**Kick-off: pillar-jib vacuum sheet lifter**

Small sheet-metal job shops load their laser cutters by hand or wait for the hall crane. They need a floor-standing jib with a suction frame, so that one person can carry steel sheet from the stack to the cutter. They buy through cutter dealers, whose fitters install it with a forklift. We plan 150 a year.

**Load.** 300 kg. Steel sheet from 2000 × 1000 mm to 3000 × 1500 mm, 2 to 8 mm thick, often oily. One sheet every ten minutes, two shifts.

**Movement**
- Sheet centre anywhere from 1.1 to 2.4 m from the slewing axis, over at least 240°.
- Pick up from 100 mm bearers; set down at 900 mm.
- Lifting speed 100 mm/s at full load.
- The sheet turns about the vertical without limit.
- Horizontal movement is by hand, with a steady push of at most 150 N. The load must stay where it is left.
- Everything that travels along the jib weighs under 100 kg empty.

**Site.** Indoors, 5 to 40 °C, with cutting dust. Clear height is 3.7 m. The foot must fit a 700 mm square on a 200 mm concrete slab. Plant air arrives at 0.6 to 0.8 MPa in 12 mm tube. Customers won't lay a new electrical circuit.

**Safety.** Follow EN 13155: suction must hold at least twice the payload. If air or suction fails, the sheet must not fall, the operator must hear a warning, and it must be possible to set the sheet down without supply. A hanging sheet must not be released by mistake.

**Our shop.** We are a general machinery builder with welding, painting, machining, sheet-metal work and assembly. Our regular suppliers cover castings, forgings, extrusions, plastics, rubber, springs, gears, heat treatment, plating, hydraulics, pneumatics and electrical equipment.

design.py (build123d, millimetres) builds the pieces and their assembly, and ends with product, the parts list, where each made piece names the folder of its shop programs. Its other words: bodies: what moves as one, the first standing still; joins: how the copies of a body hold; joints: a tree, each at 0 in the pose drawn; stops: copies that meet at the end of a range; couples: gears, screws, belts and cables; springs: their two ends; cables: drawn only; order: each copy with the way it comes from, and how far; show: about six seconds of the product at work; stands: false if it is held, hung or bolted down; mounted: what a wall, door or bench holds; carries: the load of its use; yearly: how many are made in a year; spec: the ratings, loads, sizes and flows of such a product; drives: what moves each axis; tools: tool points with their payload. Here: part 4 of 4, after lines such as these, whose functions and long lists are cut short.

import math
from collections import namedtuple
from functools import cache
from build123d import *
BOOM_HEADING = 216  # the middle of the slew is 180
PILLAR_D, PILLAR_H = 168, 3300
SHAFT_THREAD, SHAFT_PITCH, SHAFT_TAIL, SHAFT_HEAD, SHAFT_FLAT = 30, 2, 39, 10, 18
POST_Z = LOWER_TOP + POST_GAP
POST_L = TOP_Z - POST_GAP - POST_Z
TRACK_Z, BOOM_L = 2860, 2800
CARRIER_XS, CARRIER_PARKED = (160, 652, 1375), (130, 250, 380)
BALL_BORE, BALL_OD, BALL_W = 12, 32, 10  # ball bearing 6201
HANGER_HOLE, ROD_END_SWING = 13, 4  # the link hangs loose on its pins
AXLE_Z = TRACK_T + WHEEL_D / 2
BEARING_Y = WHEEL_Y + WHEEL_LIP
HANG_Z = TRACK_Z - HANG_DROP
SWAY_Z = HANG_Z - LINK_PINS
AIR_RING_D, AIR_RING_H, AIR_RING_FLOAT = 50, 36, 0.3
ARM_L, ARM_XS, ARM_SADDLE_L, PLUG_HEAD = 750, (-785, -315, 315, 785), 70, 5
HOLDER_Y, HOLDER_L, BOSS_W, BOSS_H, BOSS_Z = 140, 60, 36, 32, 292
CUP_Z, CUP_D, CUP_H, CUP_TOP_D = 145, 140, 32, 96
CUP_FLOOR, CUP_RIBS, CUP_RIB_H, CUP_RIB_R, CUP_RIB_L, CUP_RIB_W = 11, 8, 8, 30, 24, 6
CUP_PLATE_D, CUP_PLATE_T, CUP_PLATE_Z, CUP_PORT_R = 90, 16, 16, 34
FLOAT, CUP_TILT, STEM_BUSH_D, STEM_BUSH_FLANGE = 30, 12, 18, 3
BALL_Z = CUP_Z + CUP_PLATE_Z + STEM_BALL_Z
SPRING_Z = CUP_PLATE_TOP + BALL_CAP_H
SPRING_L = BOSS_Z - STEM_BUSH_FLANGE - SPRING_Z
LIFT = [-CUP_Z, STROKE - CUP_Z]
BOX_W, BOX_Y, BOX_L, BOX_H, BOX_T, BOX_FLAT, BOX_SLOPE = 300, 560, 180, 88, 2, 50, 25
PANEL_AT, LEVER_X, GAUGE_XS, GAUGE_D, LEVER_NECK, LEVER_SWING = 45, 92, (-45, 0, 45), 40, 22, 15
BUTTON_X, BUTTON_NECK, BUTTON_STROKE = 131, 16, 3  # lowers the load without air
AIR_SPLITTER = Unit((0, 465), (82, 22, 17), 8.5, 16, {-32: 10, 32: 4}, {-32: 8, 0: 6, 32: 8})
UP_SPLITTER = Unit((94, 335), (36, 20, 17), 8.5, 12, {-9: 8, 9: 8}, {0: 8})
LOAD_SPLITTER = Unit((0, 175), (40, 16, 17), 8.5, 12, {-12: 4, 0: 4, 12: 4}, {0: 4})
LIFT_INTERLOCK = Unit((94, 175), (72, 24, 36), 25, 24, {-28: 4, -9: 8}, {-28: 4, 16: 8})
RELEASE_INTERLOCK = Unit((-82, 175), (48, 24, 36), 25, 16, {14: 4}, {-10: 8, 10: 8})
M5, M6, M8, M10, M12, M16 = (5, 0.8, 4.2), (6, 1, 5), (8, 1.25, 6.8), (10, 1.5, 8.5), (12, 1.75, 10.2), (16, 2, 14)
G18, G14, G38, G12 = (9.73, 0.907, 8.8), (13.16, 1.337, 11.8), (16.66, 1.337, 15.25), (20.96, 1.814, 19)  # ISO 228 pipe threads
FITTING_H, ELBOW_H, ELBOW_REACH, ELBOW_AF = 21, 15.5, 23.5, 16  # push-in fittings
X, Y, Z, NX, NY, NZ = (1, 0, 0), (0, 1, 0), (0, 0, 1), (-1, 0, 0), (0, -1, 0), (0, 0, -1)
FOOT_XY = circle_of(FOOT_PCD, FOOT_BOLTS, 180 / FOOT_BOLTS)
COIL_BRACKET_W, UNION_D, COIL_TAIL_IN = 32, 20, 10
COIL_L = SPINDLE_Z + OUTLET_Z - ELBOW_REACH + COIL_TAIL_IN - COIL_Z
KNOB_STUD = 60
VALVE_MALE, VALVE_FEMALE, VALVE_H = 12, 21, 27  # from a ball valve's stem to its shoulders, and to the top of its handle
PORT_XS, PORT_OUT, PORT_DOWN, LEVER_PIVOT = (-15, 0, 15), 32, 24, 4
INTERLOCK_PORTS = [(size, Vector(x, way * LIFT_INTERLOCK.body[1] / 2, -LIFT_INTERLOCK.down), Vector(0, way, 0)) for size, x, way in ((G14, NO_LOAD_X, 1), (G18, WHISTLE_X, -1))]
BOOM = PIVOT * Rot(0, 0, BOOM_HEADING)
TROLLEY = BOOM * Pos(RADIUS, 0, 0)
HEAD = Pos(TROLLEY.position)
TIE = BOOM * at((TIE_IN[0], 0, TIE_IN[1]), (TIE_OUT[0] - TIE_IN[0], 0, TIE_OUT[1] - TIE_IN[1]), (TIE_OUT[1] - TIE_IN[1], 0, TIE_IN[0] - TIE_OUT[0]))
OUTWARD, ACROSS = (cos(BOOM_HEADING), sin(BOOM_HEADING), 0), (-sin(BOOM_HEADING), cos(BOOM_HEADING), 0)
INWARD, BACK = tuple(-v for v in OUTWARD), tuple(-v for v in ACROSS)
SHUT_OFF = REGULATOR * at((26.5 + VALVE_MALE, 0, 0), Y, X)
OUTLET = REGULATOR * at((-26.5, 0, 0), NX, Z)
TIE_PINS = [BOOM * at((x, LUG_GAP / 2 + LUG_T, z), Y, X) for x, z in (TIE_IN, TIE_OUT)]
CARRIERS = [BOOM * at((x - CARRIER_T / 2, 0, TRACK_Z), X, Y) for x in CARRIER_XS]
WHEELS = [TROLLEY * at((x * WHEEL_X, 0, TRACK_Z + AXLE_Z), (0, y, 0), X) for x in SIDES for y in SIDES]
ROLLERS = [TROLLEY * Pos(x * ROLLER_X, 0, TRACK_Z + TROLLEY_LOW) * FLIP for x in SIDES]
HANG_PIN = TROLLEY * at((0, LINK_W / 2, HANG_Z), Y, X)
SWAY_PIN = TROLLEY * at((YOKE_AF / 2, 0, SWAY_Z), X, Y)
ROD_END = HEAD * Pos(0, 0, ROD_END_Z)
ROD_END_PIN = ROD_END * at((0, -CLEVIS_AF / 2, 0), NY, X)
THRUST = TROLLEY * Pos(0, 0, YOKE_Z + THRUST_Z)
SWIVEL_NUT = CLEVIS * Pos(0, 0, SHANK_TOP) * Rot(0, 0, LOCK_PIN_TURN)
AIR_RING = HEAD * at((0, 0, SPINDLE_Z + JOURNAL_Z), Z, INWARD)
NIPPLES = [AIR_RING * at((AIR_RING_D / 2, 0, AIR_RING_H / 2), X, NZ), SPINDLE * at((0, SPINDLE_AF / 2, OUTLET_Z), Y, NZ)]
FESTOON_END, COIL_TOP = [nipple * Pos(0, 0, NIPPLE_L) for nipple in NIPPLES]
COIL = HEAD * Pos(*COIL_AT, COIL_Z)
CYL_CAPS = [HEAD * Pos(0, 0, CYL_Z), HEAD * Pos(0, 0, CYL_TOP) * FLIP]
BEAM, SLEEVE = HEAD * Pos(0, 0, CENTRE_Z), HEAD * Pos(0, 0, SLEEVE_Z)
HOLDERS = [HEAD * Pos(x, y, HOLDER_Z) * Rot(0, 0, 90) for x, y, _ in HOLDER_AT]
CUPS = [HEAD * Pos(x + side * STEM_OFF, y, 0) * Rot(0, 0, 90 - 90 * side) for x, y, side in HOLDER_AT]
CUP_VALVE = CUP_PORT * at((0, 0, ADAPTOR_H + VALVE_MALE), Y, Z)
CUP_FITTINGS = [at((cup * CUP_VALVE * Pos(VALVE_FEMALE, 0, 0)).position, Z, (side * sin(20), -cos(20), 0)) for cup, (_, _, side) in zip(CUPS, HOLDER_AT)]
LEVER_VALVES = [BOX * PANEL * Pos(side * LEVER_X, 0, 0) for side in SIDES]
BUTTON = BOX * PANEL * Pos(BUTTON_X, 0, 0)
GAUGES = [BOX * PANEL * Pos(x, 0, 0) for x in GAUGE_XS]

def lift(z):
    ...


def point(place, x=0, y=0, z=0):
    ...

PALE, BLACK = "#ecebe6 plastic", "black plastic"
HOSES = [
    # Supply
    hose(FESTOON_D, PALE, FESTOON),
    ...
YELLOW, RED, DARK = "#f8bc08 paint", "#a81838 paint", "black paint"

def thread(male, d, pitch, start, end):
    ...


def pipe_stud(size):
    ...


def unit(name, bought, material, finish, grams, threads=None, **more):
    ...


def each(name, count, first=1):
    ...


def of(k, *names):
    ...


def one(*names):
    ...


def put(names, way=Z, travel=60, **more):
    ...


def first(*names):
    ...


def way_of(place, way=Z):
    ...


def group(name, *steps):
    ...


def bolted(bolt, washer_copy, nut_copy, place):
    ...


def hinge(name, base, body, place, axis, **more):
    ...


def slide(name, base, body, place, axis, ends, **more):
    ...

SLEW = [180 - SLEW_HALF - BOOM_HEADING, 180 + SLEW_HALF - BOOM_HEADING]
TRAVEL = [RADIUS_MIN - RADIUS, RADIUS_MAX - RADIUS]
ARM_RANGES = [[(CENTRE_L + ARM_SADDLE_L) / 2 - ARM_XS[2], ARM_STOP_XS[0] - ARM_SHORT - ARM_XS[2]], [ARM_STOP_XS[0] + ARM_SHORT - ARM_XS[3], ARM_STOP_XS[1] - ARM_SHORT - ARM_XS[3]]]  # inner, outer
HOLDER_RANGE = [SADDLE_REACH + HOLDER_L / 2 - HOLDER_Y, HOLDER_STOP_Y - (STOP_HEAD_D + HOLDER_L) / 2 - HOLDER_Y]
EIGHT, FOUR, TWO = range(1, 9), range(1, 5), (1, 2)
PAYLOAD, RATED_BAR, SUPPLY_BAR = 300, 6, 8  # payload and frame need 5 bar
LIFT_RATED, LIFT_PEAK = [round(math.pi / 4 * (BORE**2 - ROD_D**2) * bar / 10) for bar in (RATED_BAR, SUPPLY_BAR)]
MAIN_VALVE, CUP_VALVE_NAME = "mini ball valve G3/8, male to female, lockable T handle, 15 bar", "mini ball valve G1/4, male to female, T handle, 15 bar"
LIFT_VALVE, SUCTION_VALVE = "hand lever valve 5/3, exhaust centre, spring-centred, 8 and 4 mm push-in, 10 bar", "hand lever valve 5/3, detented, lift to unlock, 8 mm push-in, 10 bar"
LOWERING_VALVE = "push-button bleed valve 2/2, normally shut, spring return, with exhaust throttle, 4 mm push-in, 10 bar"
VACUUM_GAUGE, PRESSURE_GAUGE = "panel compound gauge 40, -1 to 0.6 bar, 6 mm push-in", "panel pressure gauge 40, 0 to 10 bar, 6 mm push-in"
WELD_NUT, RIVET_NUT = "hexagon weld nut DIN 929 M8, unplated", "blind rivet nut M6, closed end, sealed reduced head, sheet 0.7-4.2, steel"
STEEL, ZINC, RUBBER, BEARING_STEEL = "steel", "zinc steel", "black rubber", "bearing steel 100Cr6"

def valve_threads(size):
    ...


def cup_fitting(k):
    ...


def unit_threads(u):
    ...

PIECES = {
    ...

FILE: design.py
    **unit("Saddle nut", WELD_NUT, STEEL, YELLOW, 6, [thread(False, *M8[:2], 0, 6.5)]), **unit("Holder nut", WELD_NUT, STEEL, YELLOW, 6, [thread(False, *M8[:2], 0, 6.5)]),
    **unit("Arm stop nut", RIVET_NUT, STEEL, ZINC, 5, [thread(False, *M6[:2], -4.5, -14)]), **unit("Holder stop nut", RIVET_NUT, STEEL, ZINC, 5, [thread(False, *M6[:2], -4.5, -14)]),
    **unit("Arm knob", "star knob 40, M8x60 stud, DIN 6336", STEEL, BLACK, 45, [thread(True, 8, 1.25, 0, -KNOB_STUD)]),
    **unit("Arm plug", "tube end plug, for tube 50 x 50 x 1-2.5", "polyethylene", BLACK, 14),
    **unit("Upper bush", "flanged sintered bush 12 x 18 x 12, flange 24 x 3", "sintered bronze", "bronze", 15), **unit("Lower bush", "flanged sintered bush 12 x 18 x 12, flange 24 x 3", "sintered bronze", "bronze", 15),
    **unit("Cup valve", CUP_VALVE_NAME, "brass", "nickel", 62, valve_threads(G14)), **unit("Cup valve handle", CUP_VALVE_NAME, "aluminium", BLACK, 7),
    **unit("Grommet", "rubber grommet for a 20 mm hole, 20 x 15, 3 mm panel", "rubber", RUBBER, 2.2), **unit("Window grommet", "oval rubber grommet 148 x 28, 2 mm panel", "rubber", RUBBER, 6),
    **unit("Grip", "rubber hand grip for 22 mm tube, 125 long", "rubber", RUBBER, 50),
    **unit("Lift valve", LIFT_VALVE, "aluminium", "aluminium", 190, [thread(True, LEVER_NECK, 1.5, 12, -BOX_T)]), **unit("Lift lever", LIFT_VALVE, STEEL, BLACK, 25),
    **unit("Suction valve", SUCTION_VALVE, "aluminium", "aluminium", 190, [thread(True, LEVER_NECK, 1.5, 12, -BOX_T)]), **unit("Suction lever", SUCTION_VALVE, STEEL, BLACK, 25),
    **unit("Valve nut", "lock nut M22 x 1.5", "brass", "nickel", 11, [thread(False, LEVER_NECK, 1.5, 0, 5)]),
    **unit("Lowering valve", LOWERING_VALVE, "aluminium", "aluminium", 55, [thread(True, BUTTON_NECK, 1, 8, -BOX_T)]), **unit("Lowering button", LOWERING_VALVE, "aluminium", BLACK, 3),
    **unit("Button nut", "lock nut M16 x 1", "brass", "nickel", 4, [thread(False, BUTTON_NECK, 1, 0, 4)]),
    **unit("Vacuum gauge", VACUUM_GAUGE, STEEL, DARK, 70, [thread(True, GAUGE_D, 1, 0, -24)]), **unit("Vacuum dial", VACUUM_GAUGE, "aluminium", "white paint", 1.5), **unit("Vacuum pointer", VACUUM_GAUGE, "aluminium", DARK, 0.1),
    **unit("Pressure gauge", PRESSURE_GAUGE, STEEL, DARK, 70, [thread(True, GAUGE_D, 1, 0, -24)]), **unit("Pressure dial", PRESSURE_GAUGE, "aluminium", "white paint", 1.5), **unit("Pressure pointer", PRESSURE_GAUGE, "aluminium", DARK, 0.1),
    **unit("Gauge nut", "ring nut M40 x 1", "aluminium", BLACK, 5, [thread(False, GAUGE_D, 1, 0, 6)]),
    **unit("Vacuum check", "press-in check valve cartridge 10 x 16, barbed, for vacuum", "brass", "brass", 6),
    **unit("Release check", "press-in check valve cartridge 10 x 16, barbed, opens at 1.5 bar", "brass", "nickel", 6),
    **unit("Gallery plug", "screw plug G1/4 with O-ring, hexagon socket 6", "brass", "nickel", 12, [thread(True, *G14[:2], 0, -8)]),
    **unit("Ejector", "multi-stage vacuum ejector G1/4 with air-saving valve, -85 kPa, sucks 110 l/min on 90 l/min of air, with silencer", "aluminium", "blue paint", 85, pipe_stud(G14)),
    **unit("Vacuum filter", "in-line vacuum filter G1/4, 8 mm tube, 30 micron", "PC", "light grey plastic", 24, pipe_stud(G14)),
    **unit("Vacuum switch", "pneumatic vacuum switch G1/8, 3/2, opens from -60 kPa, 4 mm push-in, 10 bar", "aluminium", BLACK, 40, pipe_stud(G18)),
    **unit("Release regulator", "banjo pressure regulator G1/4, set to 1.8 bar, 8 mm tube", "aluminium", BLACK, 40, pipe_stud(G14)),
    **unit("No-load regulator", "in-line pressure regulator G1/4 with throttle and free return, set to 1.5 bar, 8 mm tube", "aluminium", BLACK, 40, pipe_stud(G14)),
    **unit("Whistle", "air warning whistle G1/8 with check valve, opens at 1.7 bar, 20 l/min", "brass", "brass", 35, pipe_stud(G18)),
    **unit("Lift interlock", "air-piloted valve 5/2, G1/4, spring return, 8 and 4 mm push-in, 10 bar", "aluminium", "aluminium", 170,
           [*unit_threads(LIFT_INTERLOCK), *[thread(False, *size[:2], mouth, mouth - out * 10) for size, mouth, out in INTERLOCK_PORTS]]),
    **unit("Release interlock", "pressure sequence valve 3/2, normally open, shuts from 0.5 bar of pilot, 8 and 4 mm push-in, 10 bar", "aluminium", "aluminium", 120, unit_threads(RELEASE_INTERLOCK)),
    **unit("Air splitter", "push-in distributor, 10 mm in, two 8 mm, one 6 mm and one 4 mm out, 10 bar", "aluminium", "aluminium", 85, unit_threads(AIR_SPLITTER)),
    **unit("Up splitter", "push-in distributor, 8 mm in, two 8 mm out, 10 bar", "aluminium", "aluminium", 35, unit_threads(UP_SPLITTER)),
    **unit("Load splitter", "push-in distributor, 4 mm in, three 4 mm out, 10 bar", "aluminium", "aluminium", 30, unit_threads(LOAD_SPLITTER)),
}

BODIES = {
    "pillar": one("Floor plate", "Pillar tube"),
    "shut-off": one("Shut-off handle"),
    "boom": [*one("Post", "Grease nipple", "Post plate", "Post lug", "Root plate", "Track left", "Track right", "Inner stop", "End cap", "Turnbuckle jaw", "Turnbuckle body", "Tie stud", "Tie plug", "Tie tube", "Tie eye"),
             *[c for k in TWO for c in of(k, "Slew bearing cup", "Slew seal", "Post saddle", "Boom lug", "Tie nut", "Tie bolt", "Tie washer", "Tie lock nut")], *[c for k in FOUR for c in of(k, "Root washer", "Root bolt", "Stop bolt")]],
    **{f"carrier {k}": of(k, "Hose carrier") for k in (1, 2, 3)},
    "trolley": ["Trolley plate-1", *[c for k in TWO for c in of(k, "Axle", "Roller spacer", "Guide roller inner", "Roller screw", "Trolley buffer", "Drag pad", "Drag spring")], *[c for k in FOUR for c in of(k, "Wheel bearing inner", "Axle circlip")]],
    **{f"wheel {k}": of(k, "Wheel", "Wheel bearing outer", "Wheel circlip") for k in FOUR},
    **{f"roller {k}": of(k, "Guide roller outer") for k in TWO},
    "link": one("Hanger link", "Link bolt", "Hanger washer", "Hanger nut"),
    "yoke": [*one("Swivel yoke", "Yoke bolt", "Thrust housing washer"), *of(2, "Hanger washer", "Hanger nut")],
    "thrust balls": one("Thrust balls"),
    "clevis": one("Swivel clevis", "Thrust shaft washer", "Swivel nut", "Swivel pin", "Rod end bolt", "Rod end washer", "Rod end nut", "Rod end ball"),
    "rod": [*one("Rod end", "Rod lock nut", "Spindle washer", "Air spindle", "Spindle plug", "Coil elbow", "Coil hose", "Piston rod nut", "Piston rod"), *each("Spindle O-ring", 2), "Air nipple-2"],
    "air ring": one("Air ring", "Air nipple", "Festoon fitting"),
    "frame": [*one("Barrel", "Bottom cap", "Top cap", "Breather", "Load-holding valve", "Coil bracket", "Coil bracket screw", "Bulkhead union", "Bulkhead nut",
                   "Cylinder plate", "Seat block", "Seat plate", "Seat dowel", "King tube", "King washer", "King bolt", "Centre sleeve", "Handle arm", "Box shell", "Box cover", "Window grommet", "Handle bar",
                   "Lift valve", "Suction valve", "Lowering valve", "Button nut", "Pressure gauge", "Pressure dial", "Pressure pointer", "Vacuum block", "Ejector", "Release regulator",
                   "Air splitter", "Up splitter", "Load splitter", "Lift interlock", "Release interlock", "No-load regulator", "Whistle"), *each("Grommet", 3), *each("Gauge nut", 3), *each("Block screw", 12),
              *[c for k in TWO for c in of(k, "Beam half", "Beam inlet", "Box side", "Grip", "Valve nut", "Vacuum gauge", "Vacuum dial", "Vacuum pointer", "Vacuum check", "Release check", "Vacuum filter", "Vacuum switch", "Gauge fitting")],
              *[c for k in FOUR for c in of(k, "Seat screw", "Beam cap", "Beam outlet", "Arm stop nut", "Arm stop screw", "Cover nut", "Cover screw", "Gallery plug")]],
    **{f"arm {k}": [*of(k, "Arm saddle", "Cross arm", "Arm knob"), *[c for n in (2 * k - 1, 2 * k) for c in of(n, "Saddle nut", "Saddle screw", "Arm plug", "Holder stop nut", "Holder stop screw")]] for k in FOUR},
    **{f"holder {k}": of(k, "Holder sleeve", "Holder nut", "Holder bolt", "Stem boss", "Upper bush", "Lower bush") for k in EIGHT},
    **{f"stem {k}": of(k, "Stem", "Stem nut", "Stem lock nut", "Cup spring") for k in EIGHT},
    **{f"cup {k}": [*of(k, "Cup plate", "Ball cap", "Cup seal", "Cup disc", "Cup screw", "Cup adaptor", "Cup valve"), cup_fitting(k)] for k in EIGHT},
    **{f"cup tap {k}": of(k, "Cup valve handle") for k in EIGHT},
    "lift lever": one("Lift lever"),
    "suction lever": one("Suction lever"),
    "lowering button": one("Lowering button"),
}

# MIG welds throughout; those of the beam halves are airtight.
WELDS = [
    *[one("Pillar tube", name) for name in ("Foot flange", "Lower bracket", "Top bracket", "Bracket gusset")], one("Lower bracket", "Bracket gusset"), one("Lower bracket", "Slew stop"),
    *[[rib, other] for rib in each("Foot rib", 8) for other in one("Pillar tube", "Foot flange")],
    *[[saddle, other] for saddle in each("Post saddle", 2) for other in one("Post", "Post plate")], one("Post", "Post lug"),
    one("Track left", "Track right"), one("Track left", "Root plate"), one("Track right", "Root plate"), ["Track left-1", "Boom lug-1"], ["Track right-1", "Boom lug-2"],
    one("Tie tube", "Tie eye"), one("Tie tube", "Tie plug"),
    *[[half, "Centre sleeve-1"] for half in each("Beam half", 2)], *[[f"Beam half-{(k + 1) // 2}", f"Beam cap-{k}"] for k in FOUR],
    one("Centre sleeve", "King tube"), one("Centre sleeve", "Seat plate"), one("Centre sleeve", "Handle arm"), one("Handle arm", "Box shell"), *[[side, other] for side in each("Box side", 2) for other in one("Box shell", "Handle bar")],
    *[of(k, "Cross arm", "Arm saddle") for k in FOUR], *[[f"Arm saddle-{(k + 1) // 2}", f"Saddle nut-{k}"] for k in EIGHT], *[of(k, "Holder sleeve", name) for k in EIGHT for name in ("Stem boss", "Holder nut")],
]

PRESSES = [
    *[[c, "Post-1"] for k in TWO for c in of(k, "Slew bearing cup", "Slew seal")], ["Slew bearing cone-2", "Pivot shaft-1"], one("Thrust housing washer", "Swivel yoke"),
    *[of(k, f"{kind} dial", f"{kind} {part}") for kind, k in (("Vacuum", 1), ("Vacuum", 2), ("Pressure", 1)) for part in ("gauge", "pointer")],
    *[[axle, "Trolley plate-1"] for axle in each("Axle", 2)], *[of(k, "Wheel bearing outer", "Wheel") for k in FOUR],
    one("Swivel pin", "Swivel clevis"), one("Seat dowel", "Seat plate"),
    *[[f"Arm plug-{k}", f"Cross arm-{(k + 1) // 2}"] for k in EIGHT], *[of(k, bush, "Stem boss") for k in EIGHT for bush in ("Upper bush", "Lower bush")],
    *[[c, "Box cover-1"] for c in each("Cover nut", 4)], *[[c, "Handle bar-1"] for c in each("Grip", 2)], *[[c, "Vacuum block-1"] for k in TWO for c in of(k, "Vacuum check", "Release check")],
]
CRIMPS = [*[[f"Arm stop nut-{k}", f"Beam half-{(k + 1) // 2}"] for k in FOUR], *[[f"Holder stop nut-{k}", f"Cross arm-{(k + 1) // 2}"] for k in EIGHT]]
SNAPS = [*[of(k, "Wheel circlip", "Wheel") for k in FOUR], *[[f"Axle circlip-{k}", f"Axle-{(k + 1) // 2}"] for k in FOUR]]


def cup_steps(k):
    """One cup with its stem, spring and holder."""
    return [
        group(f"holder {k}", first(f"Holder sleeve-{k}"), put(f"Stem boss-{k}", way_of(CUPS[k - 1], X)), put(f"Holder nut-{k}", NZ), put(f"Upper bush-{k}"), put(f"Lower bush-{k}", NZ)),
        group(f"cup {k}", first(f"Cup plate-{k}"), put(f"Cup seal-{k}", NZ), put(f"Cup disc-{k}", NZ), put(f"Cup screw-{k}", NZ), put(f"Stem-{k}"), put(f"Ball cap-{k}", Z, 200),
              put(f"Cup adaptor-{k}"), put(of(k, "Cup valve", "Cup valve handle")), put(cup_fitting(k)),
              put(f"Cup spring-{k}", Z, 200), put(f"@holder {k}", Z, 90), put(f"Stem nut-{k}"), put(f"Stem lock nut-{k}")),
    ]


def arm_steps(k):
    near, far = 2 * k - 1, 2 * k
    return [*cup_steps(near), *cup_steps(far),
            group(f"arm {k}", first(f"Cross arm-{k}"), put(f"Arm saddle-{k}"), put(f"Saddle nut-{near}", Y), put(f"Saddle nut-{far}", NY), put(f"@cup {near}", NY, 300), put(f"@cup {far}", Y, 300),
                  *[put([f"{name}-{near}", f"{name}-{far}"], NZ, 25) for name in ("Holder bolt", "Holder stop nut", "Holder stop screw")], put(f"Arm plug-{near}", Y), put(f"Arm plug-{far}", NY))]


def wheel_steps(k):
    out = way_of(WHEELS[k - 1])
    return [group(f"wheel {k}", first(f"Wheel-{k}"), put(of(k, "Wheel bearing inner", "Wheel bearing outer"), out, 30), put(f"Wheel circlip-{k}", out, 20)),
            put(f"@wheel {k}", out, 30), put(f"Axle circlip-{k}", out, 20)]


PANEL_OUT, PANEL_IN, ALONG_TIE = way_of(GAUGES[0]), way_of(GAUGES[0], NZ), way_of(TIE)
ORDER = [
    first("Floor plate-1"), put(each("Anchor", 4)), put(each("Anchor washer", 4)), put(each("Anchor nut", 4)),
    group("pillar", first("Pillar tube-1"), put("Foot flange-1", NZ), put(each("Foot rib", 8), Z, 150), put("Lower bracket-1", Z, 520), put("Bracket gusset-1", NX, 150), put("Slew stop-1"), put("Top bracket-1")),
    put("@pillar"), put(each("Foot washer", 8), Z, 200), *[{"put": [bolt], "path": [[0, 0, 60], [2 * x, 2 * y, 0]]} for bolt, (x, y) in zip(each("Foot bolt", 8), FOOT_XY)],
    group("post", first("Post-1"), put(each("Post saddle", 2), OUTWARD), put("Post plate-1", OUTWARD), put("Post lug-1", OUTWARD),
          *[put(names, way) for k, way in ((1, NZ), (2, Z)) for names in (of(k, "Slew bearing cup", "Slew bearing cone"), f"Slew seal-{k}")], put("Thrust spacer-1", NZ), put("Grease nipple-1", BACK)),
    put("@post", OUTWARD, 150), put("Pivot shaft-1", Z, 600), put("Pivot washer-1", NZ), put("Pivot nut-1", NZ), put("Pivot nut-2", NZ), put("Keeper-1"), put(each("Keeper bolt", 2)),
    group("track", first("Track left-1"), put("Track right-1", BACK), put("Root plate-1", INWARD), put(each("Boom lug", 2))),
    put("@track", OUTWARD), put(each("Root washer", 4), OUTWARD), put(each("Root bolt", 4), OUTWARD),
    group("tie", first("Tie tube-1"), put("Tie eye-1", ALONG_TIE), put("Tie plug-1", way_of(TIE, NZ)), put("Tie stud-1", way_of(TIE, NZ)), put("Tie nut-2", way_of(TIE, NZ), 200), put("Tie nut-1", way_of(TIE, NZ), 120),
          put(one("Turnbuckle body", "Turnbuckle jaw"), way_of(TIE, NZ), 120)),
    put("@tie", Z, 200), *[step for k in TWO for step in bolted(*of(k, "Tie bolt", "Tie washer", "Tie lock nut"), TIE_PINS[k - 1])],
    put("Inner stop-1", OUTWARD, BOOM_L), put(each("Stop bolt", 2)), *[put(f"Hose carrier-{k}", OUTWARD, BOOM_L) for k in (1, 2, 3)],
    group("trolley", first("Trolley plate-1"), put(each("Axle", 2), ACROSS), *[step for k in FOUR for step in wheel_steps(k)], put(each("Roller spacer", 2), NZ),
          *[put(of(k, "Guide roller inner", "Guide roller outer"), NZ) for k in TWO], put(each("Roller screw", 2), NZ), put("Trolley buffer-1", OUTWARD), put("Trolley buffer-2", INWARD),
          put(each("Drag spring", 2)), put(each("Drag pad", 2)), put("Hanger link-1", NZ), *bolted(*one("Link bolt", "Hanger washer", "Hanger nut"), HANG_PIN)),
    put("@trolley", OUTWARD, 450), put("End cap-1", OUTWARD), put(each("Stop bolt", 4, 3)),
    group("swivel", first("Swivel yoke-1"), put(one("Thrust housing washer", "Thrust balls", "Thrust shaft washer"), Z, 80), put("Swivel clevis-1", NZ), put("Swivel nut-1", Z, 70), put("Swivel pin-1", way_of(SWIVEL_NUT, X))),
    put("@swivel", NZ), *bolted("Yoke bolt-1", "Hanger washer-2", "Hanger nut-2", SWAY_PIN),
    group("air swivel", first("Air spindle-1"), put("Spindle plug-1", NZ), put("Spindle O-ring-1", Z, 80), put("Spindle O-ring-2", Z, 80), put("Air ring-1", Z, 80), put("Spindle washer-1"), put("Rod lock nut-1"), put(one("Rod end", "Rod end ball")),
          *[put(name, way_of(nipple), 30) for k, (nipple, fitting) in enumerate(zip(NIPPLES, one("Festoon fitting", "Coil elbow")), 1) for name in (f"Air nipple-{k}", fitting)]),
    group("cylinder", first(*one("Barrel", "Bottom cap", "Top cap", "Piston rod")), put("Cylinder plate-1", NZ), put("Seat block-1", NZ), put(each("Seat screw", 4), NZ), put(one("Breather", "Load-holding valve"), Y),
          put("Coil bracket-1", Y, 80), put("Coil bracket screw-1"), put("Bulkhead union-1", Z, 30), put("Bulkhead nut-1", NZ, 30), put("Piston rod nut-1"), put("@air swivel"),
          {"put": ["Coil hose-1"], "in_place": "threaded"}),  # its tails are pushed into the two fittings
    put("@cylinder", NZ), *bolted(*one("Rod end bolt", "Rod end washer", "Rod end nut"), ROD_END_PIN),
    group("box", first("Box shell-1"), put("Box side-1", NX), put("Box side-2", X), put("Handle bar-1", X, 600)),
    group("vacuum block", first("Vacuum block-1"), *[put(names, way) for k, way in ((1, X), (2, NX)) for names in (of(k, "Vacuum check", "Release check"), [f"Gallery plug-{k}", f"Gallery plug-{k + 2}"])],
          put(["Ejector-1", *each("Gauge fitting", 2)], Y), put(each("Vacuum filter", 2), NY), put(each("Vacuum switch", 2), NZ), put("Release regulator-1", NZ)),
    group("lift interlock", first("Lift interlock-1"), put("No-load regulator-1", Y), put("Whistle-1", NY)),
    group("cover", first("Box cover-1"), put(["Cover nut-1", "Cover nut-3"], Y, 20), put(["Cover nut-2", "Cover nut-4"], NY, 20)),
    *[step for k in FOUR for step in arm_steps(k)],
    *[group(f"beam half {k}", first(f"Beam half-{k}"), put(f"Beam cap-{2 * k - 1}", inward), put(f"Beam cap-{2 * k}", outward)) for k, inward, outward in ((1, NX, X), (2, X, NX))],
    group("frame", first("Centre sleeve-1"), put("King tube-1", NZ, 70), put("@beam half 1", X, 200), put("@beam half 2", NX, 200), put("Seat plate-1"), put("Handle arm-1", Y), put("@box", Y),
          put("Seat dowel-1"), put(each("Grommet", 3)), put("Window grommet-1", Y, 20), put([*each("Beam inlet", 2), *each("Beam outlet", 4)], Y, 30), put("@vacuum block", NZ), put("@lift interlock", NZ),
          put(one("Air splitter", "Up splitter", "Load splitter", "Release interlock"), NZ), put(each("Block screw", 12)),
          *[{"put": names, "path": [[v * 16 for v in PANEL_IN], [0, -10, -120]]} for names in (["Lift valve-1"], ["Suction valve-1"], one("Lowering valve", "Lowering button"))],
          put([*each("Valve nut", 2), "Button nut-1"], PANEL_OUT), put(one("Lift lever", "Suction lever"), PANEL_OUT),
          *[put(names, PANEL_OUT) for names in (*[of(k, "Vacuum gauge", "Vacuum dial", "Vacuum pointer") for k in TWO], one("Pressure gauge", "Pressure dial", "Pressure pointer"))], put(each("Gauge nut", 3), PANEL_IN, 36),
          put("@cover", NZ), put(["Cover screw-1", "Cover screw-3"], NY, 20), put(["Cover screw-2", "Cover screw-4"], Y, 20), put("Grip-1", X, 140), put("Grip-2", NX, 140),
          put("@arm 2", NX, 800), put("@arm 3", X, 800), put("@arm 1", NX, 300), put("@arm 4", X, 300), put(each("Arm knob", 4), NZ, 70),
          put(each("Saddle screw", 8)[::2], Y, 20), put(each("Saddle screw", 8)[1::2], NY, 20), put(each("Arm stop nut", 4), Y, 30), put(each("Arm stop screw", 4), Y, 30)),
    put("@frame", NZ, 40), put("King washer-1", NZ), put("King bolt-1", NZ, 120),
    put("Regulator bracket-1", Y), put(each("Regulator screw", 2), Y), put("Filter regulator-1", NZ, 80), put("Regulator nut-1"), put(one("Shut-off valve", "Shut-off handle"), X), put("Air inlet-1", X), put("Inlet check elbow-1", NX),
    put(each("Hose clip", 3), Y), put(each("Clip screw", 3), Y),
]

product = {
    "name": "Pillar-jib vacuum sheet lifter",
    "yearly": 150,
    "pieces": PIECES,
    "bodies": BODIES,
    # Screws in tapped holes and the ball caps are set with threadlocker, pipe threads with sealant; neither is listed
    "joins": [[*pair, how] for how, pairs in (("weld", WELDS), ("press", PRESSES), ("snap", SNAPS), ("crimp", CRIMPS)) for pair in pairs],
    "joints": [
        hinge("slew", "pillar", "boom", BOOM * lift(POST_Z + POST_L / 2), Z, range=SLEW),
        slide("travel", "boom", "trolley", TROLLEY * lift(TRACK_Z + AXLE_Z), OUTWARD, TRAVEL, after={"yaw": BOOM_HEADING - 90}, holds_by=one("Drag pad", "Track left")),  # near the pillar, the frame must lie across the boom
        hinge("sway along", "trolley", "link", TROLLEY * lift(HANG_Z), ACROSS, slack=True),
        hinge("sway across", "link", "yoke", TROLLEY * lift(SWAY_Z), OUTWARD, slack=True),
        hinge("yaw", "yoke", "clevis", THRUST, Z),
        hinge("air ring", "rod", "air ring", AIR_RING * lift(AIR_RING_H / 2), Z),  # the festoon holds the ring while the spindle turns in it
        hinge("thrust balls", "yoke", "thrust balls", THRUST, Z),
        hinge("rod end", "clevis", "rod", ROD_END, Y, range=[-ROD_END_SWING, ROD_END_SWING], holds_by="hand"),
        slide("lift", "rod", "frame", CYL_CAPS[1], Z, LIFT),  # the barrel could turn on the rod, but the swivel turns first
        # Arms and holders are set to the sheet; the cups' hoses are long enough for the widest setting
        *[slide(f"arm {k}", "frame", f"arm {k}", BEAM * Pos(x, 0, 0), X if x > 0 else NX, ARM_RANGES[k in (1, 4)], holds_by=[f"Arm knob-{k}", f"Beam half-{1 if x > 0 else 2}"]) for k, x in zip(FOUR, ARM_XS)],
        *[slide(f"holder {k}", f"arm {(k + 1) // 2}", f"holder {k}", HOLDERS[k - 1], NY if k % 2 else Y, HOLDER_RANGE, holds_by=[f"Holder bolt-{k}", f"Cross arm-{(k + 1) // 2}"]) for k in EIGHT],
        *[slide(f"float {k}", f"holder {k}", f"stem {k}", CUPS[k - 1] * lift(BOSS_Z + BOSS_H / 2), Z, [0, FLOAT]) for k in EIGHT],
        *[{"name": f"cup ball {k}", "type": "ball", "on": f"stem {k}", "moves": f"cup {k}", "at": list(point(CUPS[k - 1], z=BALL_Z)), "axis": list(Z), "range": [-CUP_TILT, CUP_TILT]} for k in EIGHT],
        *[hinge(f"cup tap {k}", f"cup {k}", f"cup tap {k}", CUPS[k - 1] * CUP_VALVE, way_of(CUPS[k - 1], NY), range=[0, 90], holds_by=of(k, "Cup valve", "Cup valve handle")) for k in EIGHT],
        *[slide(f"carrier {k}", "boom", f"carrier {k}", CARRIERS[k - 1], OUTWARD, [(CARRIER_PARKED[k - 1] - CARRIER_XS[k - 1]) * end / TRAVEL[0] for end in TRAVEL]) for k in (1, 2, 3)],
        *[hinge(f"wheel {k}", "trolley", f"wheel {k}", WHEELS[k - 1] * lift(BEARING_Y + BALL_W / 2), ACROSS) for k in FOUR],
        *[hinge(f"roller {k}", "trolley", f"roller {k}", ROLLERS[k - 1] * lift(5), Z) for k in TWO],
        *[hinge(f"{name.lower()} lever", "frame", f"{name.lower()} lever", place * lift(LEVER_PIVOT), X, range=[-LEVER_SWING, LEVER_SWING], holds_by=one(f"{name} valve", f"{name} lever")) for name, place in zip(("Lift", "Suction"), LEVER_VALVES)],
        slide("lowering button", "frame", "lowering button", BUTTON, PANEL_IN, [0, BUTTON_STROKE], holds_by=one("Lowering valve", "Lowering button")),
        hinge("shut-off", "pillar", "shut-off", SHUT_OFF, way_of(SHUT_OFF, NZ), range=[0, 90], holds_by=one("Shut-off valve", "Shut-off handle")),
    ],
    "stops": [
        *[{"joint": "slew", "at": end, "between": one("Post plate", "Slew stop")} for end in SLEW],
        {"joint": "travel", "at": TRAVEL[0], "between": ["Trolley buffer-2", "Inner stop-1"]}, {"joint": "travel", "at": TRAVEL[1], "between": one("Trolley buffer", "End cap")},
        *[{"joint": "lift", "at": end, "between": one("Piston rod", cap)} for end, cap in zip(LIFT, ("Top cap", "Bottom cap"))],
        *[{"joint": f"arm {k}", "at": end, "between": [f"Arm saddle-{k}", f"Arm stop screw-{n}" if n else "Centre sleeve-1"]}
          for k, screws in zip(FOUR, ((3, 4), (None, 3), (None, 1), (1, 2))) for end, n in zip(ARM_RANGES[k in (1, 4)], screws)],
        *[{"joint": f"holder {k}", "at": end, "between": [f"Holder sleeve-{k}", stop]} for k in EIGHT for end, stop in zip(HOLDER_RANGE, (f"Arm saddle-{(k + 1) // 2}", f"Holder stop screw-{k}"))],
        *[{"joint": "lowering button", "at": end, "between": one("Lowering button", "Lowering valve")} for end in (0, BUTTON_STROKE)],
        *[{"joint": f"float {k}", "at": end, "between": of(k, *pair)} for k in EIGHT for end, pair in ((0, ("Stem nut", "Upper bush")), (FLOAT, ("Stem", "Lower bush")))],
    ],
    "couples": [
        *[{"follows": f"wheel {k}", "drive": "travel", "between": [f"Wheel-{k}", "Track left-1" if k % 2 else "Track right-1"], "friction": True} for k in FOUR],
        # The hose tows the carriers out one by one and the trolley gathers them
        *[{"follows": f"carrier {k}", "drive": "travel", "ratio": (CARRIER_PARKED[k - 1] - CARRIER_XS[k - 1]) / TRAVEL[0], "cable": True} for k in (1, 2, 3)],
    ],
    "springs": [
        *[{"copy": f"Cup spring-{k}", "from": [f"cup {k}", list(point(CUPS[k - 1], z=SPRING_Z))], "to": [f"holder {k}", list(point(CUPS[k - 1], z=SPRING_Z + SPRING_L))]} for k in EIGHT],
        {"copy": "Coil hose-1", "from": ["frame", list(point(COIL))], "to": ["rod", list(point(COIL, z=COIL_L))]},
    ],
    "drives": [{"joint": "lift", "by": one("Barrel", "Piston rod"), "rated": LIFT_RATED, "peak": LIFT_PEAK, "speed": 100, "brake": True}],  # the brake is the load-holding valve
    "tools": [{"on": "Centre sleeve-1", "at": list(point(HEAD, z=CUP_Z)), "payload_kg": PAYLOAD}],
    # There are no electrics. The one supply is plant air, 6 to 8 bar, 360 l/min at most:
    #   inlet, shut-off valve, filter regulator, check elbow, 12 mm festoon, air swivel, coil hose, 10 mm hose, air splitter;
    #   splitter to the lift valve, the suction valve, the pressure gauge, and through both vacuum switches in series to the lift interlock's pilot.
    # Lift: "up" goes by the up splitter, the lift interlock and the load-holding valve into the top cap; the bottom cap breathes freely.
    #   With both circuits at -60 kPa the interlock passes full pressure, and the load-holding valve's throttle limits the speed to 100 mm/s at rated load;
    #   line loss may hold it to 80 until the coil and the lift line are wider.
    #   "Down" pilots the load-holding valve open, and the load sinks by its weight; in the middle both lines are vented and that valve is shut.
    # Load line: the cylinder's own pressure goes by the load splitter to the lift interlock, the release interlock's pilot and the lowering valve.
    #   If vacuum or air fails, the interlock drops; under a sheet over 60 kg the cylinder's trapped air blows the whistle, while the sheet sinks at up to 8 mm/s;
    #   the lowering button sets it down faster, with no supply.
    # Suction: "grip" feeds the ejector, which rests at -80 kPa; in the middle it is off, and the checks keep the vacuum.
    #   "Release" goes by the release interlock, which is shut while the cylinder carries more than about half the frame, and the release regulator to the
    #   block's front gallery; 0.3 bar is left behind the release checks, within the gauges' range.
    # Vacuum: each circuit has its check, switch, gauge, filter and beam half. One holds the four outer cups, the other the four inner,
    #   so either lies round the load's centre and alone holds 4 kN at -80 kPa.
    "cables": HOSES,
    "order": ORDER,
    "show": [
        {"move": {"lift lever": -LEVER_SWING, "lift": -65, **{f"float {k}": 20 for k in EIGHT}}, "seconds": 0.5},
        {"move": {"suction lever": LEVER_SWING, "lift lever": LEVER_SWING}, "seconds": 0.3},
        {"move": {"lift": 830, **{f"float {k}": 0 for k in EIGHT}}, "seconds": 1.3},
        {"move": {"lift lever": 0, "slew": -110, "travel": -700, "yaw": 20, "air ring": -20}, "seconds": 1.8},
        {"move": {"lift lever": -LEVER_SWING, "lift": 620, "yaw": 110, "air ring": -110}, "seconds": 0.9},
        {"move": {"lift lever": 0, "suction lever": -LEVER_SWING, **{f"float {k}": 20 for k in EIGHT}}, "seconds": 0.4},
        {"move": {"suction lever": 0, "slew": 0, "travel": 0, "yaw": 0, "air ring": 0, "lift": 800, **{f"float {k}": 0 for k in EIGHT}}, "seconds": 1.7},
        {"move": {"lift": 0}, "seconds": 0.9},
    ],
    "stands": False,
    "mounted": ["Floor plate-1", *each("Anchor", 4)],
    # On oily sheet, eight cups hold 8 kN at -80 kPa and 6 kN at -60 kPa.
    "carries": [{"on": each("Cup plate", 8), "newtons": round(9.81 * PAYLOAD)}],
    "spec": {
        "grams": 325000,
        "size": [None, None, PILLAR_H + SHAFT_HEAD],
        "loads": [{"in": "Barrel-1", "bar": SUPPLY_BAR}],
        "flows": [
            {"of": "air", "bar": SUPPLY_BAR, "in": list(point(SHUT_OFF, VALVE_FEMALE + 20)), "out": list(point(OUTLET, ELBOW_REACH - 4, 0, ELBOW_H)), "open": {"shut-off": 0}, "shut": {"shut-off": 90}, "bore": 6},
            {"of": "air", "bar": SUPPLY_BAR, "in": list(point(FESTOON_END, z=FITTING_H - 4)), "out": list(point(COIL_TOP, ELBOW_REACH - COIL_TAIL_IN - 2, 0, ELBOW_H)), "bore": 5},
            {"of": "air", "bar": 1, "in": list(point(CUP_FITTINGS[0], ELBOW_REACH - 4, 0, ELBOW_H)), "out": list(point(CUPS[0], CUP_PORT_R, 0, CUP_Z + CUP_FLOOR - 1)), "open": {"cup tap 1": 0}, "shut": {"cup tap 1": 90}, "bore": 4},
        ],
    },
}
